Plastering firms spray mortar onto walls quickly, then lose the time again levelling it by hand from scaffolds. They need an autonomous wall plastering robot that follows the sprayer, finds its place in the room, and strikes off and smooths the wet coat strip after strip. The bands beside floor and ceiling stay handwork.

It works indoors on unfinished sites, among wet mortar, dust, uneven floors and people. It must move along a wall and also straight up to it in narrow rooms, travel through ordinary doorways, and ride on a builder's hoist. No mains lead may trail behind it.

This is a premium machine: finish and safety count for more than price. The maker is a sheet-metal and machining shop. Special tooling must be cheap enough to pay back at this volume, and there is no line of assemblers, so units must be built and tested on benches.

| Need | Target or limit |
|---|---|
| Volume | 200 a year |
| Height worked | from 250 mm to 3.2 m above the floor |
| Gap left under a ceiling | 100 mm at most |
| Width levelled in one pass | at least 1.2 m |
| Levelling speed | at least 200 mm/s |
| Mortar carried on the tool | 15 kg |
| Push on the wall, and drag of the mortar | 300 N each, even or under one half of the tool, at every height |
| Finished wall | within 3 mm under a 2 m straightedge |
| Size when travelling | 1,100 long, 900 wide, 2,000 mm high |
| Mass | 270 kg at most |
| Floor height differences under it | 40 mm |
| Battery work | 4 h at a mean of 330 W, 48 V |
| Protection of people | all round, ISO 13849 PL d |

The designer's answer:

**What the wall does to the machine**

1. **Load cases.** A push of 300 N at 3.2 m tips the robot with 300 × 3.2 = 960 N m. Under one half of a 1.4 m tool, about 350 mm off its middle, the same force twists the head with 105 N m. Stability and twist will limit this machine more than motor power.

2. **Four legs for work, wheels for travel.** Tyres would let the head sway. Four self-locking electric legs stand on a pattern of 864 × 636 mm. Their feet meet the floor after 45 of 100 mm, so 55 mm remain for levelling. A load cell in each leg shows how near the robot is to tipping.

**3.2 m of reach behind a 2.0 m door**

3. **Mast, not arm.** An arm with its shoulder at 1 m needs 300 × 2.2 = 660 N m in that joint. A mast takes the moment in its guides and keeps the stroke straight.

4. **Three mast parts.** A two-part mast 1.95 m high could just do it, rising 1.25 m, but would pass the lintel by 50 mm. Two moving stages of 1,000 mm each stow at 1.8 m and reach higher. The price is a second set of guides and ropes.

5. **Ropes for the lift.** Two 4 mm ropes raise the middle stage, and two more over a sheave raise the inner stage twice as far. Either of that second pair can bear the load: 63 × 9.81 + 300 = 918 N, where such a rope breaks at roughly 8 kN. Each rope has a slack switch, and a centrifugal catch locks the drums if the chain parts.

6. **Guides and twist.** Acetal rollers run in extruded tracks; eccentric rollers take out the fore-and-aft play, and shims leave 0.15 mm a side. Closed cells in both stages and a closed box behind the fixed mast resist twist.

**A long edge that fits a hoist**

7. **Turning blade.** A 1,401 mm lip fixed level would exceed the 1,100 mm length limit. It therefore stows upright and rolls ±90°: lip down for the floor, lip up for the ceiling. The blade is a 6063 extrusion, and its lip is replaceable 2 mm stainless sheet. It pitches 0 to 30°.

8. **Carriage.** It travels 1,250 mm on two profile rails. At 250 mm/s a 5 mm lead would need 3,000 rpm. With a root of about 17.5 mm and 1,333 mm between bearings, 80% of the screw's whirling speed, the usual limit, is 15.1 × 10⁷ × 17.5 / 1,333² = 1,487 rpm. A 20 mm lead needs only 750.

9. **Feed and plumb.** The mast slides 160 mm toward the wall, so the blade clears the housings before it turns. It hangs on trunnions, and a cylinder trims it ±2°.

10. **Steered wheels.** Two plain driven wheels can't sidestep, and roller-rimmed wheels would clog with mortar. Two steered hub motors with two castors do both moves. Two rollers, 25 mm off the floor, catch a rearward tilt.

**What each axis needs and has**

Masses here are estimates: 241 kg in all, 19 kg for the middle stage, 63 kg for the inner stage with head and mortar.

| Axis | Needs | Has |
|---|---|---|
| Lift | (19 + 2 × 63) × 9.81 + 2 × 300 = 2,020 N | 2.4 × 50 × 0.7 × 25/15 / 0.045 = 3,110 N |
| Carriage | 34 × 9.81 + 300 = 634 N | 700 N rated; the motor gives 1.27 × 4 × 2π × 0.9 / 0.02 = 1,436 N before the bevel gear's losses |
| Roll | 105 N m; 157 with the mortar one-sided too | 140 N m rated, 229 peak |
| Pitch, at 30° with push, drag and mortar | 0.131 × 300 + 0.130 × 447 = 97 N m | 3,500 × 0.041 = 143 N m |
| Feed | 300 N plus friction | 0.64 × 2π × 0.9 / 0.005 = 724 N |
| Plumb | 300 × (3.2 − 0.36) = 852 N m | 6,000 × 0.27 = 1,620 N m |
| Leg, two bearing all | (2,364 + 147 + 300) / 2 = 1,406 N | 2,000 N |
| Drive | 118 N rolling + 241 N to gain 1 m/s² | 2 × 20 / 0.1 = 400 N |
| Steering | 1,180 × 0.8 × 0.02 = 19 N m | 35 N m rated |

The roll actuator's crossed roller bearing carries the head without a second support; its tilting moment rating has still to be set against push, drag and weight together. In the inner stage's guide, 300 N along the wall at the lip gives 300 × 1,293 / 420 = 924 N at the upper rollers. That bends a 6 mm wall 88 mm from its root: with 110 mm of wall working, 123 MPa, still to be compared with the sheet's yield and fatigue strength.

**Power, cables and people**

11. **Battery.** 48 V × 35 Ah = 1,680 Wh, against 330 × 4 = 1,320 Wh. It stands low in the left housing.

12. **Few moving cables.** The head's drives ride with it, so one 11 mm cable feeds them, in a conduit that hangs from the mast to the inner stage. Each wheel motor's cable runs through its hollow steering spindle.

13. **Stopping.** Three scanners look out under the skirt, and one on the mast looks ahead. They, two stop buttons, the rope switches and the leg loads act on a safety controller that cuts the drives. The panel computer is to find the robot's place from the scanners' data; its software and accuracy aren't shown yet.

**Making 200 a year**

- Base: S235 sheet and box section, lasered, folded or sawn, then welded. The feed rails' seats are milled afterwards, because welding moves the deck.
- Mast and blade: four extrusion dies. They give tracks and closed cells that folded sheet can't match. Left and right rails share a die, turned end for end.
- Housings, covers, brackets and ramp: lasered and folded sheet, mostly 5052. This needs no special tools, but the corners must be welded.
- Shafts and gears: C45, turned; the gears are hobbed. Screw blocks and carriage: 6061, milled.
- Chain cover: vacuum formed ABS on one cheap tool.
- Bought: motors, reducers, cylinders, rails, ball screws, rollers, bearings, chain, battery, electronics and sensors.

**Building and reaching it again**

1. Weld and coat the base; fit legs, feed slide, castors and steering units.
2. Build the mast on its own: lift drive, then the middle stage with the inner stage and carriage already in it. Shim the rollers and reeve the ropes.
3. Lower the mast onto the slide and pin its cylinder; fit anti-tip rollers and scanners.
4. Fit carrier, pitch cylinder and blade.
5. Fit the inner walls with their electrics, then the battery.
6. Close with housings, lids, side hatches and console. Test the stop circuit and the tipping guard.

For service, eight screws free each side hatch and three free each lid. Bench tests for the separate units are still to be written.

**Check against the brief**

| Target | Verdict |
|---|---|
| 250 mm to 3.2 m | Met: 154 mm to 3.54 m at full pitch; 194 mm over a 40 mm dip |
| Ceiling gap 100 mm | Met: 57 mm at full pitch |
| 1.2 m pass | Met: 1,401 mm |
| 200 mm/s | Met: carriage 250, inner stage 280 |
| 15 kg | Met when spread evenly: 105 N m of the roll drive's 140. Fully one-sided, with full drag, 157 N m is only within the roll drive's peak rating; how long it may bear that must be settled before release |
| 300 N at every height | Missed for the push above about 2.2 m. Drag met by the drives: lift 2,020 N of 3,110, roll 105 N m of 140 |
| 3 mm flatness | Missed with 300 N under one half of the blade: 10 mm between its ends, and so where two strips meet. With the last pass held to 60 N, 2 mm by the same estimate, to be tested; whether the guides' straightness, the blade's bending and the setting of each strip fit in the last 1 mm has to be worked out; near the trunnions, 0.36 m up, the push can't be held so yet |
| Travelling size | Met: 956 × 777 × 1,803 mm |
| 270 kg | Met on estimate, without the rear arms: 210 kg planned, 241 summed by assembly; to be weighed |
| 40 mm floor | Met for levelling: 55 mm left in the legs. Missed for driving over an abrupt step: the anti-tip rollers clear only 25 mm. Such a step needs a ramp of 1 in 15 at most, so one of ribbed aluminium, 40 mm high, 600 long and 800 wide for tyres that stand 755 wide, comes with each robot and is laid by hand. At 270 kg, with 5% for rolling, it takes 270 × 9.81 × (1/15 + 0.05) = 309 N of the drive's 400, and the rollers, 190 mm behind the wheels, lose 190 / 15 = 13 mm of that clearance |
| 4 h, 330 W, 48 V | Met by capacity when new: 1,680 Wh for 1,320; once aged below 79%, the battery must be replaced |
| PL d all round | Not shown yet. Scanners are rated PL d; the whole chain is to be validated, and their fields, 164 mm up, checked for blind spots |
| Premium cost, 200 a year | Not costed; the payback of the dies and the forming tool is to be worked out too |

The missed push is my trade for a narrow base. The guard backs off when a pair of feet bears under 400 N, which leaves about 680 N m backward: 680 / 3.2 = 212 N at 3.2 m. That figure uses the 241 kg sum and is to be tested; a lighter robot would have less. Levelling strokes go upward, so the drag holds the front down. To bear 300 N at 3.2 m, the rear feet must stand at least (960 − 680) / (2,364 − 400) = 0.143 m further back at work, on arms that draw in for travel and use up some of the 29 kg left. The model below still lacks these arms and the ramp; the arms' guides and lock, the legs' cables and a clear view for the rear scanner have to be worked out before release.

Twist is the other weak spot. A one-sided load at full height may turn the head about 0.4°, or 700 × tan 0.4° = 5 mm at the blade's ends, so the last passes must be light and even. The ends move opposite ways, 10 mm in all, so 3 mm is reached at 300 × 3 / 10 = 90 N. The controller must therefore hold the push of the last pass to 60 N, which leaves 10 × 60 / 300 = 2 mm, and to less if the measured twist asks for it. Drag and mortar turn the mast against the push, on an arm of 0.375 m, or 0.458 m at full pitch: at 1 m, 60 N of drag then hides 60 × 0.458 / (1 − 0.36) = 43 N of push from the load pin. The controller must therefore read both from the rise in the legs' summed load, and add their share back. The pin reads almost nothing of a push near the trunnions, 0.36 m up, so it can't hold the limit there: another measure of the push has to be found before release, and the limit must be tested there too. If tests show that so light a pass doesn't smooth the coat, the mast needs stiffer sections, which add mass. The steering gears have little backlash, and some pairs may bind at the limits of their centres; each is turned by hand before closing, and where one binds, its pinion must be cut with thinner teeth. The hatch seal's squeeze and the small openings round the legs need a splash and dust test.

design.py (build123d, millimetres) builds the pieces and their assembly, and ends with product, the parts list, where each made piece names the folder of its shop programs. Its other words: bodies: what moves as one, the first standing still; joins: how the copies of a body hold; joints: a tree, each at 0 in the pose drawn; stops: copies that meet at the end of a range; loops: pins that close a linkage; couples: gears, screws, belts and cables; rolls: how it runs on the floor; cables: drawn only; order: each copy with the way it comes from, and how far; show: about six seconds of the product at work; along: threaded on before the wire is fixed; yearly: how many are made in a year; spec: the ratings, loads, sizes and flows of such a product; drives: what moves each axis; tools: tool points with their payload. Part 1 of 6:

FILE: design.py
"""Wall plastering robot: a wheeled base on four legs, a three-part telescopic mast and a levelling blade.

x runs along the wall, y away from it (0 at the housings' fronts), z up. Lengths in mm.
"""
import math
from collections import defaultdict, namedtuple

from build123d import *


RIGHT, LEFT, REAR, FRONT, UP, DOWN = (1, 0, 0), (-1, 0, 0), (0, 1, 0), (0, -1, 0), (0, 0, 1), (0, 0, -1)
SIDES = (-1, 1)
CUT = Mode.SUBTRACT
PITCH = {3: 0.5, 4: 0.7, 5: 0.8, 6: 1, 8: 1.25, 10: 1.5}  # ISO coarse threads
CLEAR = {3: 3.4, 4: 4.5, 5: 5.5, 6: 6.6, 8: 9, 10: 11}  # ISO 273 medium
CLINCH_HOLE = 6.4  # for M5 clinch nuts
PIN_D, PIN_L, LEAD_IN = 3, 10, 0.5  # the spring pins that locate screwed pieces, and the chamfer at a bore's mouth
EDGE_BREAK = 0.3  # the programs take this off the cut edges that a hand meets; they are drawn square
DEBURR = 0.2  # where no machine can hold the piece, such edges are broken by hand, and drawn so
RIVET_D, RIVET_HOLE = 4.8, 4.9  # ISO 15977 blind rivets

# Base
DECK_Z, DECK_T, DECK_X, DECK_Y = 284, 5, 478, (-15, 727)
DECK_UNDER = DECK_Z - DECK_T
MOUTH_X, WELL_X, WELL_Y = 165, 180, (60, 640)  # the opening that the mast hangs in
SKIRT_X, SKIRT_Y, SKIRT_Z, SKIRT_T, SKIRT_R = 462, 712, 184, 2, 13
BAR_W, BAR_Z, BAR_T, BAR_R = 40, 60, 2, (12, 46)  # front cross bar
BEAM_X, BEAM_W, BEAM_H, BEAM_T = 205, 40, 100, 2
SEAT_Z, SEAT_T, SEAT_Y, SEAT_WINDOW = 190, 8, 160, ((385, 440), (75, 130))  # castor seats
CASTOR_AT, CASTOR_D, CASTOR_W, CASTOR_TRAIL = (308, 98), 150, 45, 40
CASTOR_HOLES = [(x, y) for x in (-52.5, 52.5) for y in (-40, 40)]
LEG_X, LEG_Y, LEG_D, LEG_STROKE = 432, (38, 674), 32, 100
LEG_TUBE_Z, LEG_ROD_Z, FOOT_Z, FOOT_D = 95, 70, 45, 36
LEG_HOLES = [(30, 0), (0, 30), (30, 30)]
LOAD_CELL_Z, LOAD_CELL_SOCKET = (40, 62), 28  # each leg weighs what it bears; heights over the deck
LEGS = {"front left": (-LEG_X, LEG_Y[0], 0), "front right": (LEG_X, LEG_Y[0], 90), "rear right": (LEG_X, LEG_Y[1], 180), "rear left": (-LEG_X, LEG_Y[1], 270)}
SCANNER_IN, SCANNER_Y, SCANNER_HOLES, SCANNER_PORT, SHELF_Z, SHELF_T = 44, 290, (-46, 46), (0, 20), 242, 3  # the scanners look out just under the skirt
SCANNERS = {"rear": (0, SKIRT_Y - SKIRT_T - SCANNER_IN, 0), "left": (SKIRT_T + SCANNER_IN - SKIRT_X, SCANNER_Y, 90), "right": (SKIRT_X - SKIRT_T - SCANNER_IN, SCANNER_Y, -90)}
DECK_PORTS = [(0, SCANNERS["rear"][1] + SCANNER_PORT[1]), (-419, 440), (419, 440)]  # for the scanners' cables
FRONT_SCANNER_AT, FRONT_SHELF_X, FRONT_SHELF_SCREWS = (120, 135), (104, 160), [(x, SHELF_Z - 20) for x in (132, 150)]  # it rides on the right upright, and looks ahead over the cross bar
TIP_AT, TIP_T = (675, 45), 5  # y, z of the anti-tip rollers, which meet the floor at 7.5 degrees of tilt

# Steered drive wheels
WHEEL_AT, WHEEL_D, WHEEL_W = (350, 485), 200, 55
HUB_W, SHIM_T, FORK_T, FORK_W, BRIDGE_Z, BRIDGE_T, CABLE_WAY, GUARD_T = 68, 1, 5, 80, 208, 8, 8, 1.5
HUB_PCD, SPINDLE_PCD, STEER_PCD = 44, 50, 80
STEER_BEARING_Z = (227, 262)
MODULE, GEAR_TEETH, PINION_TEETH, BACKLASH, GEAR_Z, GEAR_W = 1.5, 60, 20, 0.15, 292, 16
GEAR_CENTRES = MODULE * (GEAR_TEETH + PINION_TEETH) / 2
STAND_Z, STAND_T, STAND_X, STAND_FOOT, STAND_HEEL, GEARBOX_PCD = 321, 4, 54, 80, -27, 52  # the gear case, which the steering motor stands on
STAND_Y = (-GEAR_CENTRES - STAND_X, 38)
STAND_HOLES, STAND_PINS = [(x, y) for x in (-70, 70) for y in (-15, 26)], [(x, 5) for x in (-70, 70)]

# Feed slide
FEED = 160
Rail = namedtuple("Rail", "wide high waist screw hole counterbore seat")
Block = namedtuple("Block", "wide body long high gap screw deep holes")
RAILS = {15: Rail(15, 15, 11, 4, 4.5, 7.5, 9.7), 20: Rail(20, 17.5, 14.6, 5, 6, 9.5, 9)}  # ISO 12090 profile rails and their blocks
BLOCKS = {15: Block(34, 39.4, 61.4, 28, 4.3, 4, 5, [(x, y) for x in (-13, 13) for y in (-13, 13)]), 20: Block(44, 50.5, 77.5, 30, 4.6, 5, 6, [(x, y) for x in (-16, 16) for y in (-18, 18)])}
RAIL_PITCH, RAIL_END, GUIDE_END = 60, 30, 20
FEED_RAIL, RAIL_SEAT = (47, 647), 0.5
RAIL_HOLES, RAIL_Z = list(range(FEED_RAIL[0] + RAIL_END, FEED_RAIL[1], RAIL_PITCH)), DECK_Z - RAIL_SEAT
BLOCK_Y = (252, 602)
SLIDE_Z, SLIDE_T, SLIDE_X, SLIDE_Y, SLIDE_BRIDGE = RAIL_Z + BLOCKS[20].high, 15, (179, 229), (222, 645), 553
SLIDE_RIB, SLIDE_RIB_SCREWS = (352, 15, 60), range(-150, 151, 60)  # under the plumb cylinder's foot
SLIDE_TOP = SLIDE_Z + SLIDE_T
PILLOW_H, PILLOW_T, PILLOW_BORE, PILLOW_FOOT, PILLOW_HOLES, PILLOW_X = 36, 20, 23, 18, (-32, 32), 185
TRUNNION_Y, TRUNNION_Z, TRUNNION_PCD, PLUMB = 325, SLIDE_TOP + PILLOW_H, 42, 2

# Ball screw drives of feed and carriage: z runs along the screw from its fixed bearing, the blocks' feet lie at y = -SCREW_H
SCREW_H, HEAD_L, HEAD_FEET = 30, 85, [(x, z) for x in (-22, 22) for z in (-28, -60)]
RETAINER_T, RETAINER_PCD, BUMPER_T, NUT_FLANGE, SERVO_L = 4, 46, 10, 10, 125
BallNut = namedtuple("BallNut", "screw lead body long flange flats pcd bolt angles spare")  # angles, spare: the flange's holes with and without a screw
NUTS = {"Feed": BallNut(16, 5, 28, 50, 48, 40, 38, 5, (45, 135, 225, 315), (0, 180)),  # DIN 69051
        "Carriage": BallNut(20, 20, 39, 47, 62, 46, 50, 5, (30, 150, 210, 330), ())}  # stock high-lead nut: the long screw turns well under its whirling speed
NUT_BLOCK_T, END_T, END_FEET, MOTOR_PCD = {"Feed": 40, "Carriage": 30}, 20, (-17, 17), 70
HEAD_PINS, SCREW_COVER, SCREW_COVER_X, SCREW_COVER_Z = (-12, -72), (42, 2), (-10, 10), -21
BEVEL_BOX, BEVEL_NECK, SERVO_SOCKET = 60, 38, 22  # the carriage servo's angle gear: its size, and from the screw to the motor's flange; from a servo's end to its socket
FEED_X, FEED_Y, FEED_TONGUE = 265, 260, (192, 220)
TONGUE_T, TONGUE_PITCH, TONGUE_PIN = 20, 26, (6, 32)  # four screws hold the nut block down, and two spring pins take the thrust
FEED_NUT = RETAINER_T + BUMPER_T + FEED

# Fixed mast
MAST_X, MAST_Y, MAST_Z, HEIGHT = 172, (250, 480), (70, 1795), 1800
COVER_T, POST_X, POST_D, POST_T, POST_FRONT, WEB_T, FLANGE_X, FLANGE_T = 1, 122, 42, 3, 4, 4, 135, 8
ROLLER_D, ROLLER_REACH, TRACK_PLAY, SIDE_PLAY, RIB_H, RIB_T, STOP_D, STOP_L = 40, 22.5, 0.5, 0.15, 18, 5, 24, 16
ROLLER_STUD, ROLLER_SHIM = 20, 1  # a pack of DIN 988 shims under each roller, made up to 0.2 to 1.8 in steps of 0.1 from the measured widths, sets the side play
ROLLER_OFF, ROLLER_PAIR, ECCENTRIC = TRACK_PLAY - 0.02, 46, 1  # each fixed roller lies on one flank of its track, and an eccentric one is set against the other
MAST_WEB = MAST_X - COVER_T - WEB_T
MAST_TRACK_Y, LIFT = 380, 1000
COVER_FOOT, COVER_WAIST = (315, 110), [(y, 1000) for y in (315, 450)]
COVER_SCREWS = [(y, 1752) for y in (303, 330, 435, 460)] + [COVER_FOOT] + COVER_WAIST
TIE_X, PROP_TIE_Z, ANCHOR_Z = 150, (700, 820), (1165, 1215)
PROP_TIE_T, ANCHOR_T, TIE_EDGE = 15, 5, 14
BOX_Z, BOX_Y, BOX_T, BOX_FRONT, BOX_LAP = (80, 650), (565, 519), 2, 483, 442  # a closed box behind the uprights' feet holds the mast against twist; its back leans clear of the plumb cylinder
BOX_SCREWS = [(456, z) for z in (95, 120, 145, 255, 365, 475, 585, 610, 635)]
BACK_GUARD_Z, BACK_GUARD_H, BACK_GUARD_T = (890, 1270), 250, 2  # clear guards over the mast's open back
SLACK_SWITCH_Z, SLACK_SWITCH_HOLES, SLACK_ROLLER_Z, SLACK_ROLLER = 1185, (-10, 10), 1250, (14, 20)
PROP_LOW, PROP_HIGH = (599, TRUNNION_Z), (MAST_Y[1] + PROP_TIE_T + PILLOW_H, sum(PROP_TIE_Z) / 2)  # y, z of the plumb cylinder's pins
PROP_L = math.dist(PROP_LOW, PROP_HIGH)
TILT_SENSOR_X, TILT_SENSOR_HOLES = -105, (-28, 28)
CLIP_T, CLIP_W, CLIP_LEG, CLIP_GRIP, CLIP_Z = 1.2, 10, 8, 2.6, 715  # P-clips
TIE_CLIPS = {5: -55, 7: -28, 11: 132, 12: 60}  # the cables that come onto the mast at the prop tie: diameter, x
SIDE_CLIP_Y, SIDE_CLIP_Z = (315, 450), 740  # for the front scanner's two cables, on the right cover

# Lift drive
DRUM_Y, DRIVE_Z, DRUM_D, DRUM_X, DRUM_HUB, ROPE_D = 512, 1575, 90, (88, 133), 138.5, 4
CHAIN_PITCH, CHAIN_LINKS, CHAIN_X, SPROCKETS, SHAFT_END = 12.7, 36, -197, (25, 15), -221
OUTPUT_Y = DRUM_Y + 99.4  # the chain is taut at 99.55; the drum shaft's bearings shift on their bolts to take up its wear
BRACKET_T, BRACKET_Y, BRACKET_Z, BRACKET_LOW = 4, (406, OUTPUT_Y + 64), (1492, 1658), 1462
BRACKET_SCREWS = [(y, z) for y in (428, 456) for z in (1515, 1635)]
REDUCER_FEET, UNIT_BOLTS = [(x, DRIVE_Z + z) for x in (-35, 35) for z in (-40, 40)], (-45, 45)
ROPE_X, ROPE_PITCH, DEAD_TURNS = 115, 4.1, 3.75
ROPE_Y = DRUM_Y - DRUM_D / 2  # all four ropes hang plumb here, so that they lie on their switches at every height
DRUM_GUARD_X, DRUM_GUARD_GAP, DRUM_GUARD_FOOT, ROPE_WAY = (86, 134), 2, 24, (100, 129)
CATCH_T, CATCH_FLANGE, CATCH_SWITCH, TRUNK_CLIP = 40, 6, (45, 22), (482, 1495)
POD_X, POD_Y, POD_Z, POD_R, POD_EDGE, POD_T, POD_DRAFT = -250, (398, 686), (1475, 1675), 28, 14, 2.2, 3
POD_STEP_Y, POD_STEP = 450, 18  # its lower edge steps up toward the front
POD_SCREWS, POD_POST_D = [(y, z) for y in (560, 650) for z in (1503, 1647)], 12

# Middle stage
MID_X, MID_T, MID_Y, MID_Z, MID_TRACK_Y = MAST_WEB - ROLLER_REACH, 4, (297, 446), (90, HEIGHT - 3), 322
MID_WEB, MID_LAND_X, MID_LAND_Y = MID_X - MID_T, MID_X - 10, (364, 396)
MID_CELL_X, MID_CELL_Y, MID_WALL, MID_NOTCH = 44, (405, MID_Y[1]), 2.5, (96, 1698)  # each rail has a closed cell against twist, which is cut back at the top for the sheave
MID_ROLLERS = (140, 720)
BACK_X, BACK_T, BACK_H, BACK_Z, BACK_RIVET_X, BACK_EDGE = 110, 2, 164, (640, 1456), (56, 98), 18  # plates on both faces of the cells
TOP_BACK_X, TOP_BACK_Z, TOP_RIVET_X = 120, 1622, 108
MID_FOOT_T, MID_FOOT_H, MID_FOOT_X = 4, 110, 132
MID_FOOT_SCREWS = [(s * 122, MID_Z[0] + z) for s in SIDES for z in (24, 94)]
CAP_SCREWS = [(MID_X - 5, y) for y in (370, 390)]
SHEAVE_Z, SHEAVE_X, SHEAVE_R, SHEAVE_ROPES = 1748, (-87, -43), 40, (-81, -49)  # the mast's cap, 2 above its rim, keeps the ropes in their grooves
SHEAVE_Y = ROPE_Y - SHEAVE_R

# Inner stage
COL_X, COL_T, COL_FLANGE, COL_Y, COL_Z = 74, 4, 86, (79, 228), (112, 1598)
COL_BOSS, COL_EDGE_R, COL_CAP_T, COL_CAP_H, COL_CAP_NOSE = 10, 0.5, 2, 26, 40
COL_CELL_X, COL_WALL, COL_LAND, COL_SHOULDER = 44, 3, (120, 126), 2.5  # two closed cells, whose fronts carry the carriage's rails
GUIDE_X, GUIDE_Z = 52.5, (115, 1595)
GUIDE_HOLES = list(range(GUIDE_Z[0] + GUIDE_END, GUIDE_Z[1], RAIL_PITCH))
COL_ROLLERS = (300, 720)
SLIDER_X, SLIDER_T, SLIDER_Y, SLIDER_Z = MID_WEB - ROLLER_REACH, 6, 399, (270, 745)
SLIDER_SCREWS = [(s * 66, z) for s in SIDES for z in (295, 435, 580, 720)]
TIE_BAR, TIE_BAR_Y, TIE_BAR_Z = 20, SHEAVE_Y - SHEAVE_R, 400
ROPE_SPRING, ROPE_SPRING_FREE, SPRING_SEAT_T = (8.5, 20, 30), 32, 3  # bore, outside and fitted length of the springs that share the load between the two stage ropes
DRIVE_BOX, DRIVE_BOX_AT, DRIVE_BOX_EARS, DRIVE_BOX_GLAND = (150, 100, 36), (116, 683), (139, 83), (92, 80)  # the carriage's drive, on the right web
DRIVE_BOX_SCREWS = [(DRIVE_BOX_EARS[0], DRIVE_BOX_AT[1] + s * DRIVE_BOX_EARS[1]) for s in SIDES]
FUSE_BOX, FUSE_BOX_AT = (70, 50, 36), (145, 850)  # the head's fuses, over the drive
FUSE_BOX_SCREWS = [(FUSE_BOX_AT[0], FUSE_BOX_AT[1] + z) for z in (-43, 43)]
BUS_Z, BUS_CLIPS, MOTOR_CLIP_Y, MOTOR_CLIP_Z = 765, (-45, 45), 195, (330, 540)
HANGER_AT, HANGER_Z, HANGER_X = (170, 226), 1600, (128, 188)  # the fixed end of the stage's hanging conduit
HANGER_SCREWS = [(x, HANGER_Z - 30) for x in (136, 148)]
SENSOR_X, SENSOR_Y, SENSOR_Z, SENSOR_DROP = -152, 150, 1218, 30
SENSOR_SCREWS = [(SENSOR_X + x, SENSOR_Z - SENSOR_DROP - 26) for x in (-10, 10)]
JUNCTION_Y, JUNCTION_Z, JUNCTION = 205, 840, (70, 36, 44)
JUNCTION_SCREWS = [(JUNCTION_Y, JUNCTION_Z + z) for z in (-60, 60)]
LOOP_X, LOOP_Y, LOOP_TOP, LOOP_D = (-102, -104), (JUNCTION_Y, 97), 1315, 26  # conduit to the carriage

# Carriage and head
ROLL_Z, CARRIAGE_RANGE = 925, (-700, 550)
CARRIAGE_TRAVEL = CARRIAGE_RANGE[1] - CARRIAGE_RANGE[0]
CARRIAGE_X, CARRIAGE_Y, CARRIAGE_Z, CARRIAGE_BLOCKS = 69, (76, COL_LAND[0] - BLOCKS[15].high), (-130, 100), (-75, 75)  # heights from the roll axis
CARRIAGE_SCREW_Y, CARRIAGE_SCREW_Z = COL_Y[1] - COL_T - SCREW_H, 255  # the screw stands on its fixed bearing, and its servo lies behind the stage's foot
THREAD_L = {name: travel + RETAINER_T + 2 * BUMPER_T + NUTS[name].long for name, travel in (("Feed", FEED), ("Carriage", CARRIAGE_TRAVEL))}
CARRIAGE_NUT = RETAINER_T + BUMPER_T - CARRIAGE_RANGE[0]
NUT_BLOCK_Z = CARRIAGE_SCREW_Z + CARRIAGE_NUT + NUT_FLANGE + NUT_BLOCK_T["Carriage"] / 2
NUT_LEG, NUT_FORK, NUT_SCREWS = (22, 34), 26, [(x, z) for x in (-28, 28) for z in (-7.5, 7.5)]  # the nut block's legs pass on both sides of the screw's cover
ARM_Z, ARM_SCREWS, ARM_T, CARRIAGE_PORT_Z = (-41, 25), [(-58, z) for z in (-28, 12)], 3, -105
ROLL_PILOT, ROLL_PCD, ROLL_ANGLES, OUTPUT_PCD = 86, 96, [s * a for s in SIDES for a in (45, 75, 105, 135)], 42  # size 25 strain wave actuator
CARRIER_X, CARRIER_Y, CARRIER_T, CARRIER_HALF, CARRIER_EAR = (-80, 118), 62, 8, 130, 10
HINGE_AT, LUG_T, LUG_BORE, LUG_FOOT, LUG_HOLES, BLADE_PITCH = (-60, -3), 14, 12, 8, (-24, 24), 30
PITCH_Z, PITCH_PINS, PITCH_PIN_D, TAB_T, TAB_FOOT_T = ROLL_Z + 50, [(-70, 40), (100, 19)], 10, 6, 6
PITCH_L = math.dist(*PITCH_PINS)
TAB_FOOT_AT = (HINGE_AT[0], PITCH_Z)
BLADE_X, BLADE_Y, BLADE_Z, BLADE_T = (-115, 47), (-40, -15), (249, 1599), 3
LIP_X, LIP_Y, LIP_Z, LIP_T, LIP_SEAT, LIP_SEAT_T = (44, 118), -48, (247, 1648), 2, (41, 104), 5
LIP_STUDS = [(78, 290 + 212 * k) for k in range(7)]
BLADE_CAP_T, BLADE_CAP_SCREWS = 2, [(-110, -27.5), (42, -27.5)]
RECEIVER_X, RECEIVER_Z, RECEIVER_HOLES = -88, (320, 1530), (-36, 36)

# Housings
BODY_X, BODY_Y, INNER_X, SKIN, WALL_T, CORNER_R = 460, 710, 188, 1.5, 2, 18
SHOULDER_Z, STEP_Y, STEP_Z, LID_Z, TOP_Z = 960, 265, 1095, 1250, 1355
SEAM_X, EAR_X, EAR_Z, BEVEL_Z, BEVEL_X, BEVEL_Y = 411, 128, (412, 450), 1300, 430, 682
SLOPE = (STEP_Z - SHOULDER_Z) / STEP_Y
LAMP_X, LAMP_Z, LAMP_L, LAMP_H = 315, 925, 114, 11
SILL_SCREWS, SILL_X = (210, 390, 600), 446
REAR_SCREW_X, CONSOLE_SCREWS, UPPER_SCREW = 207, (360, 620, 880), 1180
WALL_FEET, WALL_CUT = [(242, 25), (242, 680)], (46, 654, 402)
LID_LAP, LID_PLAY, LID_SCREW_X, LID_SCREW_Y, TAB_REACH = 18, 1, (290, 410), 540, 36  # the lid laps over the housing's rim
RAIL_COVER_X, RAIL_COVER_STUDS = SLIDE_X[1] + 2, [(y, WALL_CUT[2] + 13) for y in (80, 350, 620)]
FRONT_TABS = [(SKIN + TAB_REACH, z) for z in (520, 900)]  # y, z of the screws that tie an inner wall to its front panel
SHIELD_T, SHIELD_GAP, HATCH_RIM, GASKET_RIM, GASKET_T = 1.5, 3.5, 28, (16, 26), 4.8  # the shield is the hatch to battery, fuses and drives
SHIELD = [(28, 288), (28, 517, 30), (48, 554, 30), (268, 673, 20), (278, 1226, 3), (454, 1161, 30), (503, 1117, 30), (575, 470, 20), (706, 410, 10), (706, 288)]
SHIELD_SCREWS = [(38, 298), (38, 514), (278, 667), (288, 1211), (493, 1112), (566, 463), (696, 298), (367, 298)]
VENT_Y, VENT_Z, VENT_RISE, VENT_PITCH, VENT_W = (370, 464), 832, 46, 62, 11
FILTER_Y, FILTER_Z, FILTER_T = (358, 476), (820, 1076), 10
GRIP_SLOT, GRIP_W = [(532, 1003), (559, 755)], 14
KEY_AT, PORT_AT, PORT_SIZE = (622, 870), (676, 884), (36, 72)
CONSOLE_X, CONSOLE_Z, CONSOLE_TOP, SCREEN = 222, 920, (615, 1060), (192, 124)
STOP_AT, RESET_AT = (270, 620), (140, 0)  # a stop button on each lid, and the reset button on the console

# Electrics on the inner walls: side, y, z, then length, height and depth of the case
BATTERY_X, BATTERY_Y, BATTERY_H = (-432, -240), (100, 405), 230
BATTERY_FEET = [(x, y) for x in (-385, -285) for y in (BATTERY_Y[0] - 11, BATTERY_Y[1] + 11)]
CASES = {"Servo drive": (150, 100, 40), "Cylinder driver": (130, 80, 30), "Braking resistor": (150, 40, 20), "Converter": (130, 70, 36),
         "Contactor": (60, 56, 64), "Fuse holder": (100, 50, 34), "Safety relay": (136, 100, 110), "Branch fuses": (90, 40, 34), "Ethernet switch": (90, 30, 60), "Terminal box": (130, 80, 40)}
WALL_UNITS = {"left wheel": ("Servo drive", -1, 520, 520), "fuse": ("Fuse holder", -1, 370, 740), "contactor": ("Contactor", -1, 560, 740),
              "converter": ("Converter", -1, 370, 900), "relay": ("Safety relay", -1, 560, 900), "branches": ("Branch fuses", -1, 335, 1040), "network": ("Ethernet switch", -1, 400, 1190),
              "right wheel": ("Servo drive", 1, 520, 520), "mast": ("Servo drive", 1, 370, 800), "head": ("Terminal box", 1, 580, 800),
              "cylinders": ("Cylinder driver", 1, 370, 1020), "resistor": ("Braking resistor", 1, 580, 1020)}
EAR = 8  # from a case's end to its screw
BOARD, BOARD_T, BOARD_AT, BOARD_HOLES, STANDOFF = (130, 90), 1.6, (470, 1070), [(x, y) for x in (-60, 60) for y in (-40, 40)], 12
BOARD_PLUGS = [(-44, 32), (-42, -34), (-21, -34), (0, -34), (21, -34), (42, -34), (44, 32)]
PORT_Y, PORT_Z, PORT_D = 676, (480, 540, 600, 660, 720, 860), 35  # cable grommets
WALL_PORTS = [(PORT_Y, z) for z in PORT_Z]


# ---------------------------------------------------------------- features

def at(point, way=UP, x=None):
    """A place whose z points along way."""
    return Plane(Vector(point), x_dir=x, z_dir=way).location


def ring_of(pcd, angles=(45, 135, 225, 315)):
    return [(pcd / 2 * math.cos(math.radians(a)), pcd / 2 * math.sin(math.radians(a))) for a in angles]


def outline(points, plane=Plane.XY):
    """A face through (u, v) or (u, v, corner radius)."""
    face = Face(Wire.make_polygon([(p[0], p[1], 0) for p in points]))
    for u, v, r in (p for p in points if len(p) > 2):
        face = face.fillet_2d(r, [min(face.vertices(), key=lambda c: math.dist((c.X, c.Y), (u, v)))])
    return face.moved(plane.location)


def rectangle(u, v, r=0):
    return [(a, b, r) if r else (a, b) for a, b in ((u[0], v[0]), (u[1], v[0]), (u[1], v[1]), (u[0], v[1]))]


def both_sides(half):
    """An outline that is symmetric about u = 0, from its right half."""
    return [*half, *((-p[0], *p[1:]) for p in reversed(half))]


def inset(points, by, r):
    """An outline that runs clockwise, drawn so far inside itself, with corners of radius r."""
    corners = [Vector(p[:2]) for p in points]
    normals = [(b - a).normalized().cross(Vector(UP)) for a, b in zip(corners, corners[1:] + corners[:1])]
    return [(*tuple(c + (a + b) * by / (1 + a.dot(b)))[:2], r) for c, a, b in zip(corners, normals[-1:] + normals, normals)]


def pad(points, axis, span, mode=Mode.ADD):
    """Extrudes an outline along an axis from span[0] to span[1]. Its points are (x, y) along Z, (y, z) along X and (x, z) along Y."""
    plane, way = {"Z": (Plane.XY.offset(span[0]), UP), "X": (Plane.YZ.offset(span[0]), RIGHT), "Y": (Plane.XZ.offset(-span[0]), REAR)}[axis]
    extrude(outline(points, plane), span[1] - span[0], dir=way, mode=mode)


def block(x, y, z, mode=Mode.ADD):
    with Locations((sum(x) / 2, sum(y) / 2, sum(z) / 2)):
        Box(abs(x[1] - x[0]), abs(y[1] - y[0]), abs(z[1] - z[0]), mode=mode)


def rounds(points, way, d, length, mode=Mode.ADD):
    with Locations(*[at(p, way) for p in points]):
        Cylinder(d / 2, length, align=(Align.CENTER, Align.CENTER, Align.MIN), mode=mode)


def holes(points, way, d, depth):
    rounds(points, way, d, depth, CUT)


def tapped(points, way, d, depth):
    """Blind threads, drilled three pitches deeper."""
    core, deep = (d - PITCH[d]) / 2, depth + 3 * PITCH[d]
    tool = Solid.revolve(outline([(0, 0), (d / 2, 0), (d / 2, depth), (core, depth), (core, deep), (0, deep + core / math.tan(math.radians(59)))], Plane.XZ), 360, Axis.Z)
    add([tool.moved(at(p, way)) for p in points], mode=CUT)


def lead_in(point, way, d):
    """The chamfer at the mouth of a bore that goes in along way."""
    turned([(0, 0), (d / 2 + LEAD_IN, 0), (d / 2, LEAD_IN), (0, LEAD_IN)], at(point, way), CUT)


def slot(a, b, way, width, depth):
    """Cuts a slot with round ends between two centres."""
    along = Vector(b) - Vector(a)
    half, r = along.length / 2, width / 2
    wire = Wire([Edge.make_line((-half, -r), (half, -r)), Edge.make_three_point_arc((half, -r), (half + r, 0), (half, r)),
                 Edge.make_line((half, r), (-half, r)), Edge.make_three_point_arc((-half, r), (-half - r, 0), (-half, -r))])
    extrude(Face(wire).moved(at((Vector(a) + Vector(b)) / 2, way, along)), depth, dir=way, mode=CUT)


def turned(profile, place=Location(), mode=Mode.ADD):
    """Revolves (radius, z) points about the z of a place."""
    add(Solid.revolve(outline(profile, Plane.XZ), 360, Axis.Z).moved(place), mode=mode)


def on_z(points, z):
    return [(x, y, z) for x, y in points]


def on_y(points, y):
    return [(x, y, z) for x, z in points]


def on_x(points, x):
    return [(x, y, z) for y, z in points]


def about(centre, points):
    return [(centre[0] + u, centre[1] + v) for u, v in points]


def flange_at(a, b, width, edge):
    """The rectangle between two points (u, v), swept along the third axis."""
    return [edge(*a, width[0]), edge(*a, width[1]), edge(*b, width[1]), edge(*b, width[0])]


def sheet(t, into, faces, folds, relief=0):
    """Sheet metal from the sharp-cornered faces of one of its sides. into: where the metal lies behind the first face.
    folds: (face, next face, inside radius). Points are (x, y, z) or (x, y, z, corner radius). relief: how far the first face's bends stop short of its corners, on a box."""
    corners = [[Vector(p[:3]) for p in face] for face in faces]
    normal = {0: Vector(into).normalized()}
    trims, bends = defaultdict(list), []

    def reach(k, root, axis, inward, back):
        """Where face k begins and ends along the fold, at the bend's tangent line."""
        flat = [((p - root).dot(axis), (p - root).dot(inward) - back) for p in corners[k]]
        cuts = sorted(a[0] + (b[0] - a[0]) * a[1] / (a[1] - b[1]) for a, b in zip(flat, flat[1:] + flat[:1]) if (a[1] > 0) != (b[1] > 0))
        return list(zip(cuts[::2], cuts[1::2]))

    for i, j, r in folds:
        start, end = [p for p in corners[j] if abs((p - corners[i][0]).dot(normal[i])) < 1e-4][:2]
        axis = (end - start).normalized()
        middle = [sum(corners[k], Vector()) / len(corners[k]) - start for k in (i, j)]
        di, dj = [(m - axis * m.dot(axis)).normalized() for m in middle]
        turn = Axis(start, (-di).cross(dj))
        angle = (-di).get_angle(dj)
        normal[j] = normal[i].rotate(Axis((0, 0, 0), turn.direction), angle)
        inside = normal[i].dot(dj) > 0
        skin = r + t if inside else r
        back = skin * math.tan(math.radians(angle / 2))
        (c, d), = [s for s in reach(j, start, axis, dj, back) if s[0] < (end - start).length / 2 < s[1]]
        (a, b), = [s for s in reach(i, start, axis, di, back) if s[0] < (c + d) / 2 < s[1]]
        low, high = max(a + relief * (i == 0), c), min(b - relief * (i == 0), d)
        for k, inward, first, last in ((i, di, a, b), (j, dj, c, d)):
            u = (low - t if low - first > 25 else first - 3 * back, high + t if last - high > 25 else last + 3 * back)
            trims[k].append(Solid.extrude(Face(Wire.make_polygon([start + axis * p + inward * q - normal[k] for p, q in rectangle(u, (0, back))])), normal[k] * (t + 2)))
        centre = Axis(start + di * back + normal[i] * (skin if inside else -skin), turn.direction)

        def section(u, depth):
            return Wire.make_polygon([start + di * back + axis * p + normal[i] * q for p, q in rectangle(u, depth)])

        slanted = [(p, q) if r > 4 * t and abs(p - q) < 25 else (limit, limit) for p, q, limit in ((a, c, low), (b, d, high))]
        bend = Solid.revolve(Face(section((min(slanted[0]), max(slanted[1])), (0, t))), angle, centre)
        for (p, q), out in zip(slanted, (-30, 30)):
            if abs(p - q) > 0.01:  # a wide bend's end follows the two faces
                steps = [k / 6 for k in range(-1, 8)]
                bend = bend.cut(Solid.make_loft([section((p + (q - p) * f, p + out), (-1, t + 1)).rotate(centre, angle * f) for f in steps]))
        bends.append(bend)
    panels = []
    for k, face in enumerate(faces):
        plane = Plane(corners[k][0], z_dir=normal[k])
        flat = [(*tuple(plane.to_local_coords(c))[:2], *p[3:]) for c, p in zip(corners[k], face)]
        panel = Solid.extrude(outline(flat, plane), normal[k] * t)
        panels.append(panel.cut(*trims[k]) if trims[k] else panel)
    add(panels[0].fuse(*panels[1:], *bends, tol=1e-4).clean())


def strip(t, into, r, path, axis, width):
    """A strip of one width, folded along a path of points: (x, y) with its width along Z, (y, z) along X, (x, z) along Y."""
    edge = {"Z": lambda u, v, w: (u, v, w), "X": lambda u, v, w: (w, u, v), "Y": lambda u, v, w: (u, w, v)}[axis]
    sheet(t, into, [flange_at(a, b, width, edge) for a, b in zip(path, path[1:])], [(k, k + 1, r) for k in range(len(path) - 2)])


def face_x(x, points):
    return [(x, p[0], p[1], *p[2:]) for p in points]


def face_y(y, points):
    return [(p[0], y, p[1], *p[2:]) for p in points]


def face_z(z, points):
    return [(p[0], p[1], z, *p[2:]) for p in points]


def gear_face(teeth, z):
    """Involute spur teeth of 20 degrees, one tooth on +x."""
    pitch = MODULE * teeth / 2
    base, root, tip = pitch * math.cos(math.radians(20)), pitch - 1.25 * MODULE, pitch + MODULE

    def involute(r):
        a = math.acos(min(1, base / r))
        return math.tan(a) - a

    def point(r, a):
        return Vector(r * math.cos(a), r * math.sin(a), z)

    def half(r):
        return (math.pi * MODULE / 2 - BACKLASH) / (2 * pitch) + involute(pitch) - involute(r)

    low = max(base, root)
    radii, edges = [low + (tip - low) * k / 4 for k in range(5)], []
    for k in range(teeth):
        a, step = 2 * math.pi * k / teeth, 2 * math.pi / teeth
        edges += [Edge.make_spline([point(r, a + s * half(r)) for r in radii]) for s in SIDES]
        edges.append(Edge.make_three_point_arc(point(tip, a - half(tip)), point(tip, a), point(tip, a + half(tip))))
        edges.append(Edge.make_three_point_arc(point(root, a + half(low)), point(root, a + step / 2), point(root, a + step - half(low))))
        if low > root:
            edges += [Edge.make_line(point(root, a + s * half(low)), point(low, a + s * half(low))) for s in SIDES]
    return Face(Wire.combine(edges)[0])


KEYS = {14: (5, 5, 3, 2.3), 20: (6, 6, 3.5, 2.8), 22: (6, 6, 3.5, 2.8), 25: (8, 7, 4, 3.3)}  # DIN 6885 by shaft: width, height, depth in the shaft, depth in the hub


def key_seat(d, z, length):
    """A keyseat on the +x side of a shaft, centred at z."""
    width, _, depth, _ = KEYS[d]
    slot((d / 2 - depth, 0, z - (length - width) / 2), (d / 2 - depth, 0, z + (length - width) / 2), RIGHT, width, depth + 1)


def keyway(d, z):
    width, _, _, depth = KEYS[d]
    block((0, d / 2 + depth), (-width / 2, width / 2), z, CUT)


def deburred(blank, axis, *levels):
    """A blank with the cut rims of its faces at these levels along an axis broken."""
    with BuildPart() as piece:
        add(blank)
        faces = [face for level in levels for face in piece.faces().filter_by(axis).filter_by_position(axis, level - 0.01, level + 0.01)]
        cut = {edge for wall in piece.faces() if abs(wall.normal_at().dot(axis.direction)) < 0.01 for edge in wall.edges()}
        chamfer([edge for face in faces for wire in face.wires() if len(wire.edges()) > 2 for edge in wire.edges() if edge in cut], DEBURR)
    return piece.part


def mirrored(part):
    with BuildPart() as twin:
        add(part.mirror(Plane.YZ))
    return twin.part


# ---------------------------------------------------------------- base

def leg_place(name):
    x, y, turn = LEGS[name]
    return Location((x, y, DECK_Z), (0, 0, turn))


FRONT_SCANNER = Location((*FRONT_SCANNER_AT, SHELF_Z), (0, 0, -90))


def scanner_place(name):
    x, y, turn = SCANNERS[name]
    return Location((x, y, SHELF_Z), (0, 0, turn))


def placed(place, points):
    return [tuple((place * Pos(*p)).position) for p in points]


FEED_PLACE = at((FEED_X, FEED_Y, DECK_Z + SCREW_H), REAR, LEFT)
CARRIAGE_PLACE = at((0, CARRIAGE_SCREW_Y, CARRIAGE_SCREW_Z), UP, LEFT)


def drive_feet(place, name, behind):
    """Where the screws of a ball screw drive's two blocks enter a wall of that thickness."""
    return placed(place, on_y(HEAD_FEET + [(x, THREAD_L[name] + END_T / 2) for x in END_FEET], -SCREW_H - behind))


def drive_pins(place, name, behind):
    """The same for their spring pins."""
    return placed(place, [(0, -SCREW_H - behind, z) for z in (*HEAD_PINS, THREAD_L[name] + END_T / 2)])


RAIL_SEAT_W = RAILS[20].wide + 2
RAIL_SEAT_X = BEAM_X + (RAIL_SEAT_W - RAILS[20].wide) / 2


def deck_plate():
    with BuildPart() as deck:
        pad(both_sides([(WELL_X, WELL_Y[1], 20), (WELL_X, WELL_Y[0], 5), (MOUTH_X, WELL_Y[0] - 15), (MOUTH_X, DECK_Y[0], 5), (DECK_X, DECK_Y[0], 25), (DECK_X, DECK_Y[1], 25)]), "Z", (DECK_UNDER, DECK_Z))
        corner_threads = [p for name in LEGS for p in placed(leg_place(name), on_z(LEG_HOLES, 0))] + on_z(BATTERY_FEET, DECK_Z)
        holes([(x, y, DECK_Z) for x, y, _ in LEGS.values()], DOWN, LEG_D + 1, DECK_T)
        holes(drive_feet(FEED_PLACE, "Feed", 0), DOWN, CLEAR[6], DECK_T)
        holes(drive_pins(FEED_PLACE, "Feed", 0), DOWN, PIN_D, DECK_T)
        holes(on_z(DECK_PORTS, DECK_Z), DOWN, 16, DECK_T)
        for s in SIDES:
            wheel = (s * WHEEL_AT[0], WHEEL_AT[1])
            holes([(*wheel, DECK_Z)], DOWN, 58.2, DECK_T)  # takes the steering housing's spigot
            holes(on_z(about(wheel, ring_of(STEER_PCD)), DECK_Z), DOWN, CLEAR[6], DECK_T)
            holes([(s * SILL_X, y, DECK_Z) for y in SILL_SCREWS], DOWN, CLEAR[5], DECK_T)
            threads = [(s * BEAM_X, y) for y in RAIL_HOLES] + about((wheel[0], wheel[1] + GEAR_CENTRES), STAND_HOLES) + [(s * x, y) for x, y in WALL_FEET]
            holes(on_z(threads, DECK_Z), DOWN, 5, DECK_T)
            holes(on_z(about((wheel[0], wheel[1] + GEAR_CENTRES), STAND_PINS), DECK_Z), DOWN, PIN_D, DECK_T)
        holes(corner_threads, DOWN, 5, DECK_T)
    return deck.part


def make_deck():
    with BuildPart() as deck:
        add(deck_plate())
        for s in SIDES:  # the rails' seats, milled after welding; each rail is pushed against its seat's inner edge
            slot((s * RAIL_SEAT_X, FEED_RAIL[0], DECK_Z), (s * RAIL_SEAT_X, FEED_RAIL[1], DECK_Z), DOWN, RAIL_SEAT_W, RAIL_SEAT)
    return deck.part


def skirt_blank():
    half = (DECK_UNDER - SKIRT_Z) / 2
    with BuildPart() as skirt:
        strip(SKIRT_T, REAR, SKIRT_R, [(MOUTH_X + BAR_W, 0), (SKIRT_X, 0), (SKIRT_X, SKIRT_Y), (0, SKIRT_Y)], "Z", (-half, half))
    return skirt.part


def make_skirt():
    return deburred(skirt_blank(), Axis.Z, *(s * (DECK_UNDER - SKIRT_Z) / 2 for s in SIDES))


def cheek_blank():
    with BuildPart() as cheek:
        pad(both_sides([(MOUTH_X + BAR_W, BAR_Z, BAR_R[1] + BAR_T), (MOUTH_X + BAR_W, DECK_UNDER), (MOUTH_X, DECK_UNDER), (MOUTH_X, BAR_Z + BAR_W, BAR_R[0])]), "Y", (0, BAR_T))
    return cheek.part


def make_cross_bar_cheek():
    return deburred(cheek_blank(), Axis.Y, 0, BAR_T)


def outer_strap_blank():
    with BuildPart() as strap:
        strip(BAR_T, RIGHT, BAR_R[1], both_sides([(-MOUTH_X - BAR_W, DECK_UNDER), (-MOUTH_X - BAR_W, BAR_Z)]), "Y", (BAR_T, BAR_W - BAR_T))
    return strap.part


def make_outer_strap():
    return deburred(outer_strap_blank(), Axis.Y, BAR_T, BAR_W - BAR_T)


def inner_strap_blank():
    with BuildPart() as strap:
        strip(BAR_T, LEFT, BAR_R[0], both_sides([(-MOUTH_X, DECK_UNDER), (-MOUTH_X, BAR_Z + BAR_W)]), "Y", (BAR_T, BAR_W - BAR_T))
    return strap.part


def make_inner_strap():
    return deburred(inner_strap_blank(), Axis.Y, BAR_T, BAR_W - BAR_T)


BEAM_Y, BEAM_R = (BAR_W, SKIRT_Y - SKIRT_T), 4


def make_beam():
    with BuildPart() as beam:
        pad(rectangle((-BEAM_W / 2, BEAM_W / 2), (-BEAM_H, 0), BEAM_R), "Y", BEAM_Y)
        pad(rectangle((BEAM_T - BEAM_W / 2, BEAM_W / 2 - BEAM_T), (BEAM_T - BEAM_H, -BEAM_T), BEAM_R - BEAM_T), "Y", BEAM_Y, CUT)
        holes([(0, y, 0) for y in RAIL_HOLES], DOWN, 9, BEAM_T + 1)  # room for the rail screws' tips
    return beam.part


def make_castor_seat():
    with BuildPart() as seat:
        pad([(BEAM_X + BEAM_W / 2, SKIRT_T), (SKIRT_X - SKIRT_T, SKIRT_T, SKIRT_R + 1), (SKIRT_X - SKIRT_T, SEAT_Y), (BEAM_X + BEAM_W / 2, SEAT_Y)], "Z", (-SEAT_T / 2, SEAT_T / 2))
        holes(on_z(about(CASTOR_AT, CASTOR_HOLES), SEAT_T / 2), DOWN, 8, SEAT_T)
        holes([(LEG_X, LEG_Y[0], SEAT_T / 2)], DOWN, LEG_D + 1, SEAT_T)
        holes([(*CASTOR_AT, SEAT_T / 2)], DOWN, 64, SEAT_T)
        pad(rectangle(*SEAT_WINDOW, 10), "Z", (-SEAT_T / 2, SEAT_T / 2), CUT)
    return seat.part


def make_scanner_shelf():  # welded to the skirt; the rear one splices the two skirts
    with BuildPart() as shelf:
        pad(both_sides([(60, -SCANNER_IN, 10), (60, SCANNER_IN)]), "Z", (0, SHELF_T))
        holes([(x, 0, 0) for x in SCANNER_HOLES], UP, 4, SHELF_T)
        holes([(*SCANNER_PORT, 0)], UP, 16, SHELF_T)
    return shelf.part


def make_tip_plate():  # welded to a beam's inner face
    (y, z), top = TIP_AT, DECK_UNDER - BEAM_H / 2
    with BuildPart() as plate:
        pad([(y - 35, top, 4), (y + 25, top, 4), (y + 16, z - 14, 12), (y - 16, z - 14, 12)], "X", (-TIP_T / 2, TIP_T / 2))
        holes([(-TIP_T / 2, y, z)], RIGHT, 10.2, TIP_T)
    return plate.part


FOOT_PROFILE = [(0, 0), (FOOT_D / 2 - 1, 0), (FOOT_D / 2, 1), (FOOT_D / 2, 5), (7, 13), (7, LEG_ROD_Z - FOOT_Z), (3.9, LEG_ROD_Z - FOOT_Z), (3.9, 28), (5, 28), (5, 39), (4, 40), (0, 40)]


def make_foot():
    with BuildPart() as foot:
        turned(FOOT_PROFILE)
    return foot.part


# ---------------------------------------------------------------- steered drive wheel: the origin is on the floor under the steering axis

HUB_HOLES, SPINDLE_PINS = about((0, WHEEL_D / 2), ring_of(HUB_PCD)), ring_of(SPINDLE_PCD, (0, 180))
FORK_Y = (-HUB_W / 2 - SHIM_T, HUB_W / 2)  # between the legs


def make_fork_leg():
    top = BRIDGE_Z + BRIDGE_T
    with BuildPart() as leg:
        pad(both_sides([(FORK_W / 2 - 6, WHEEL_D / 2 - 34, 26), (FORK_W / 2, top)]), "Y", (-FORK_T / 2, FORK_T / 2))
        holes(on_y(HUB_HOLES, -FORK_T / 2), REAR, CLEAR[6], FORK_T)
        slot((0, -FORK_T / 2, WHEEL_D / 2), (0, -FORK_T / 2, 0), REAR, 11, FORK_T)  # the motor comes in from below with its cable
        block((-CABLE_WAY / 2, CABLE_WAY / 2), (-FORK_T, FORK_T), (BRIDGE_Z - 1, top), CUT)
    return leg.part


def make_fork_bridge():  # the motor's cable lies in its slot
    with BuildPart() as bridge:
        block((-FORK_W / 2, FORK_W / 2), FORK_Y, (0, BRIDGE_T))
        holes(on_z(ring_of(SPINDLE_PCD), 0), UP, CLEAR[6], BRIDGE_T)
        holes(on_z(SPINDLE_PINS, 0), UP, PIN_D, BRIDGE_T)
        slot((0, 0, 0), (0, FORK_Y[1], 0), UP, CABLE_WAY, BRIDGE_T)
    return bridge.part


def make_cable_guard():  # shuts the bridge's slot off from the tread
    with BuildPart() as guard:
        pad(rectangle((-26, 26), (-26, FORK_Y[1] - 0.5), 3), "Z", (0, GUARD_T))
        holes(on_z(ring_of(SPINDLE_PCD), 0), UP, CLEAR[6], GUARD_T)
    return guard.part


def make_hub_shim():  # fills the room that the motor needs to slide into its fork
    with BuildPart() as shim:
        pad(about((0, WHEEL_D / 2), ring_of(60, range(0, 360, 45))), "Y", (0, SHIM_T))
        holes(on_y(HUB_HOLES, 0), REAR, CLEAR[6], SHIM_T)
    return shim.part


SPINDLE_Z, GEAR_TOP, GEAR_KEY = BRIDGE_Z + BRIDGE_T, GEAR_Z + GEAR_W, (293, 22)
SPINDLE_SEAT, GEAR_SEAT = 25.01 / 2, 24.98 / 2  # k5 in the bearings, g6 in the gear
GEAR_HUB_Z = STEER_BEARING_Z[1] + 15
SPINDLE_BORE, BELL_MOUTH = 12, 8

SPINDLE_PROFILE = [(SPINDLE_BORE / 2, SPINDLE_Z + BELL_MOUTH), (18, SPINDLE_Z), (31.5, SPINDLE_Z), (32, SPINDLE_Z + 0.5), (32, SPINDLE_Z + 8), (15.5, SPINDLE_Z + 8), (15.5, STEER_BEARING_Z[0]), (SPINDLE_SEAT, STEER_BEARING_Z[0]),
                   (SPINDLE_SEAT, GEAR_HUB_Z - 1), (GEAR_SEAT, GEAR_HUB_Z), (GEAR_SEAT, GEAR_TOP), (11.95, GEAR_TOP), (11.95, GEAR_TOP + 1.3), (GEAR_SEAT, GEAR_TOP + 1.3),
                   (GEAR_SEAT, GEAR_TOP + 3.5), (11.7, GEAR_TOP + 4.3), (SPINDLE_BORE / 2, GEAR_TOP + 4.3)]


def make_spindle():  # seats for 6205 bearings and a DIN 471 circlip
    with BuildPart() as spindle:
        turned(SPINDLE_PROFILE)
        holes(on_z(ring_of(SPINDLE_PCD), SPINDLE_Z), UP, 6, 8)
        holes([(y, x, SPINDLE_Z) for x, y in SPINDLE_PINS], UP, PIN_D, 8)
        key_seat(25, *GEAR_KEY)
    return spindle.part


STEER_SEAT = 52.01 / 2  # 52 H7: the outer rings slide in, so that no pressing force goes through the balls
STEER_HOUSING_PROFILE = [(26.6, STEER_BEARING_Z[0] - 1), (32, STEER_BEARING_Z[0] - 1), (33, STEER_BEARING_Z[0]), (33, DECK_UNDER - 12), (49, DECK_UNDER - 12), (49, DECK_UNDER), (29, DECK_UNDER),
                         (29, DECK_Z - 1), (28.5, DECK_Z - 0.5), (26.6, DECK_Z - 0.5), (STEER_SEAT, DECK_Z - 1.1), (STEER_SEAT, STEER_BEARING_Z[1]), (23, STEER_BEARING_Z[1]),
                         (23, STEER_BEARING_Z[0] + 15), (STEER_SEAT, STEER_BEARING_Z[0] + 15), (STEER_SEAT, STEER_BEARING_Z[0] - 0.4)]


def make_steering_housing():  # seats for two 6205 bearings
    with BuildPart() as housing:
        turned(STEER_HOUSING_PROFILE)
        holes(on_z(ring_of(STEER_PCD), DECK_UNDER), DOWN, 6, 12)
    return housing.part


GEAR_R = MODULE * (GEAR_TEETH + 2) / 2
GEAR_BLANK = [(13, GEAR_HUB_Z), (16.5, GEAR_HUB_Z), (20, GEAR_HUB_Z + 3.5), (20, GEAR_Z), (GEAR_R, GEAR_Z), (GEAR_R, GEAR_TOP), (12.5, GEAR_TOP), (12.5, GEAR_HUB_Z + 0.5)]
PINION_Z, PINION_R = (GEAR_Z - 1, GEAR_TOP + 1), MODULE * (PINION_TEETH + 2) / 2
PINION_BORE = 14  # H7, keyed on the gearbox's shaft and held against its collar by an end screw
PINION_BLANK = [(PINION_BORE / 2, PINION_Z[0]), (PINION_R, PINION_Z[0]), (PINION_R, PINION_Z[1]), (PINION_BORE / 2 + 0.5, PINION_Z[1]), (PINION_BORE / 2, PINION_Z[1] - 0.5)]


def make_steering_gear():
    with BuildPart() as gear:
        extrude(gear_face(GEAR_TEETH, GEAR_HUB_Z), GEAR_TOP - GEAR_HUB_Z, dir=UP)
        turned([(r + 1, z) if r == GEAR_R else (r, z) for r, z in GEAR_BLANK], mode=Mode.INTERSECT)
        keyway(25, (GEAR_HUB_Z, GEAR_TOP))
    return gear.part


def make_steering_pinion():
    with BuildPart() as pinion:
        extrude(gear_face(PINION_TEETH, PINION_Z[0]), PINION_Z[1] - PINION_Z[0], dir=UP)
        turned([(r + 1, z) if r == PINION_R else (r, z) for r, z in PINION_BLANK], mode=Mode.INTERSECT)
        keyway(14, PINION_Z)
    return pinion.part


def make_gear_case():  # shuts both steering gears in
    gap, heel = STAND_T + 0.5, DECK_Z + STAND_T
    faces = [face_z(STAND_Z, rectangle((-STAND_X, STAND_X), STAND_Y)), *[face_x(s * STAND_X, rectangle(STAND_Y, (heel, STAND_Z))) for s in SIDES],
             *[face_y(y, rectangle((gap - STAND_X, STAND_X - gap), (DECK_Z + 1, STAND_Z))) for y in STAND_Y],
             *[face_z(heel, rectangle((s * STAND_X, s * STAND_FOOT), (STAND_HEEL, STAND_Y[1]))) for s in SIDES]]
    with BuildPart() as case:
        sheet(STAND_T, DOWN, faces, [*[(0, k, STAND_T) for k in (1, 2, 3, 4)], (1, 5, STAND_T), (2, 6, STAND_T)], relief=2 * STAND_T + 0.5)
        holes([(0, 0, STAND_Z)], DOWN, 40.2, STAND_T)  # the gearbox's pilot
        holes(on_z(ring_of(GEARBOX_PCD), STAND_Z), DOWN, CLEAR[5], STAND_T)
        holes([(0, -GEAR_CENTRES, STAND_Z)], DOWN, 12, STAND_T)  # the hub motor's cable
        holes(on_z(STAND_HOLES, DECK_Z), UP, CLEAR[5], STAND_T)
        holes(on_z(STAND_PINS, DECK_Z), UP, PIN_D, STAND_T)  # they fix the gears' centres
    return case.part


# ---------------------------------------------------------------- feed slide and ball screw drives

FEED_BLOCK_Y = FEED_Y + FEED_NUT + NUT_FLANGE
PILLOW_FEET = [(s * (PILLOW_X + PILLOW_T / 2), TRUNNION_Y + y) for s in SIDES for y in PILLOW_HOLES] + [(0, PROP_LOW[0] + y) for y in PILLOW_HOLES]
SLIDE_SCREWS = [p for s in SIDES for y in BLOCK_Y for p in about((s * BEAM_X, y), BLOCKS[20].holes)]
TONGUE_PINS = [(x, FEED_BLOCK_Y + NUT_BLOCK_T["Feed"] / 2) for x in FEED_TONGUE]
TONGUE_SCREWS = [(x, y + s * TONGUE_PITCH / 2) for x, y in TONGUE_PINS for s in SIDES]


def make_slide_plate():
    with BuildPart() as plate:
        pad(both_sides([(SLIDE_X[0], SLIDE_BRIDGE, 10), (SLIDE_X[0], SLIDE_Y[0], 5), (SLIDE_X[1], SLIDE_Y[0], 5), (SLIDE_X[1], SLIDE_Y[1], 10)]), "Z", (0, SLIDE_T))
        holes(on_z(SLIDE_SCREWS, 0), UP, CLEAR[5], SLIDE_T)
        holes(on_z(PILLOW_FEET, 0), UP, 8, SLIDE_T)
        holes(on_z(TONGUE_SCREWS, 0), UP, 6, SLIDE_T)
        holes(on_z(TONGUE_PINS, 0), UP, TONGUE_PIN[0], SLIDE_T)
        holes([(x, PROP_LOW[0], 0) for x in SLIDE_RIB_SCREWS], UP, CLEAR[6], SLIDE_T)
    return plate.part


def make_slide_rib():
    long, thick, deep = SLIDE_RIB
    with BuildPart() as rib:
        block((-long / 2, long / 2), (-thick / 2, thick / 2), (-deep, 0))
        tapped([(x, 0, 0) for x in SLIDE_RIB_SCREWS], DOWN, 6, 17)
    return rib.part


def make_pivot_block():
    """The bore lies along z and takes a 20 x 23 flanged bush; the foot is at y = -PILLOW_H."""
    with BuildPart() as pivot:
        pad(both_sides([(43, -PILLOW_H), (43, PILLOW_FOOT - PILLOW_H, 3), (22, PILLOW_FOOT - PILLOW_H, 3.5), (22, 22, 21)]), "Z", (0, PILLOW_T))
        holes([(0, 0, 0)], UP, PILLOW_BORE, PILLOW_T)
        lead_in((0, 0, 0), UP, PILLOW_BORE)
        holes([(x, PILLOW_FOOT - PILLOW_H, PILLOW_T / 2) for x in PILLOW_HOLES], FRONT, CLEAR[8], PILLOW_FOOT)
    return pivot.part


TRUNNION_SHOULDER, SPIGOT_D, SPIGOT_L = PILLOW_X - 1.6 - MAST_X, 20, 5
TRUNNION_PROFILE = [(0, -SPIGOT_L), (9.5, -SPIGOT_L), (9.98, 0.5 - SPIGOT_L), (9.98, 0), (27.5, 0), (28, 0.5), (28, 6), (15, 6), (15, TRUNNION_SHOULDER),
                    (9.98, TRUNNION_SHOULDER), (9.98, 34), (9, 35), (0, 35)]


def make_trunnion():
    with BuildPart() as trunnion:
        turned(TRUNNION_PROFILE)
        holes(on_z(ring_of(TRUNNION_PCD), 0), UP, 6, 6)
    return trunnion.part


HEAD_BORES = [(28, 0, -16), (24, -16, -25), (36, -25, 3.5 - HEAD_L), (50, 3.5 - HEAD_L, -HEAD_L)]  # 6001 bearing pair, lock nut, coupling, pilot of a 60 mm servo


def make_screw_head():
    with BuildPart() as head:
        block((-SCREW_H, SCREW_H), (-SCREW_H, SCREW_H), (-HEAD_L, 0))
        for d, top, bottom in HEAD_BORES:
            holes([(0, 0, top)], DOWN, d, top - bottom)
        lead_in((0, 0, 0), DOWN, HEAD_BORES[0][0])
        lead_in((0, 0, -HEAD_L), UP, HEAD_BORES[-1][0])
        tapped(on_z(ring_of(RETAINER_PCD), 0), DOWN, 4, 10)
        tapped(on_z(ring_of(MOTOR_PCD), -HEAD_L), UP, 5, 12)
        tapped(on_y(HEAD_FEET, -SCREW_H), REAR, 6, 11)
        holes([(0, -SCREW_H, z) for z in HEAD_PINS], REAR, PIN_D, 7)
        tapped([(x, SCREW_H, SCREW_COVER_Z) for x in SCREW_COVER_X], FRONT, 4, 7)
        holes([(0, SCREW_H, z) for z in (-44, -65)], FRONT, 10, SCREW_H)  # for the key of the coupling's screws
    return head.part


def make_bearing_retainer():
    with BuildPart() as retainer:
        pad(rectangle((-24, 24), (-24, 24), 6), "Z", (0, RETAINER_T))
        holes([(0, 0, 0)], UP, 23, RETAINER_T)
        holes(on_z(ring_of(RETAINER_PCD), 0), UP, CLEAR[4], RETAINER_T)
    return retainer.part


END_X, END_SEAT, END_BORES = 24, 8.5, (26, 22)
END_BUMPER = (27, 40)  # bore and outside of the ring on an end block's face, clear of the floating bearing


def make_end_block():
    with BuildPart() as end:
        block((-END_X, END_X), (-SCREW_H, SCREW_H), (0, END_T))
        holes([(0, 0, 0)], UP, END_BORES[0], END_SEAT)  # the 6000 bearing floats in it
        holes([(0, 0, 0)], UP, END_BORES[1], END_T)
        lead_in((0, 0, 0), UP, END_BORES[0])
        tapped([(x, -SCREW_H, END_T / 2) for x in END_FEET], REAR, 6, 11)
        holes([(0, -SCREW_H, END_T / 2)], REAR, PIN_D, 7)
        tapped([(x, SCREW_H, END_T / 2) for x in SCREW_COVER_X], FRONT, 4, 7)
    return end.part


SCREW_COVER_HOLES = [(x, z) for x in SCREW_COVER_X for z in (SCREW_COVER_Z, THREAD_L["Carriage"] + END_T / 2)]


def make_screw_cover():  # keeps mortar off the carriage's screw and its gear
    (wide, t), foot = SCREW_COVER, -HEAD_L - BEVEL_BOX
    with BuildPart() as cover:
        pad(both_sides([(SCREW_H, foot, 2), (SCREW_H, 0), (wide / 2, BUMPER_T), (wide / 2, THREAD_L["Carriage"] + END_T, 2)]), "Y", (SCREW_H, SCREW_H + t))
        holes(on_y(SCREW_COVER_HOLES, SCREW_H), REAR, CLEAR[4], t)
    return cover.part


NUT_BORES = {name: nut.body + 0.4 for name, nut in NUTS.items()}  # the nut finds its own place on the screw before it is tightened


def nut_seat(name):
    holes([(0, 0, 0)], UP, NUT_BORES[name], NUT_BLOCK_T[name])
    lead_in((0, 0, 0), UP, NUT_BORES[name])
    tapped(on_z(ring_of(NUTS[name].pcd, NUTS[name].angles), 0), UP, NUTS[name].bolt, 12)
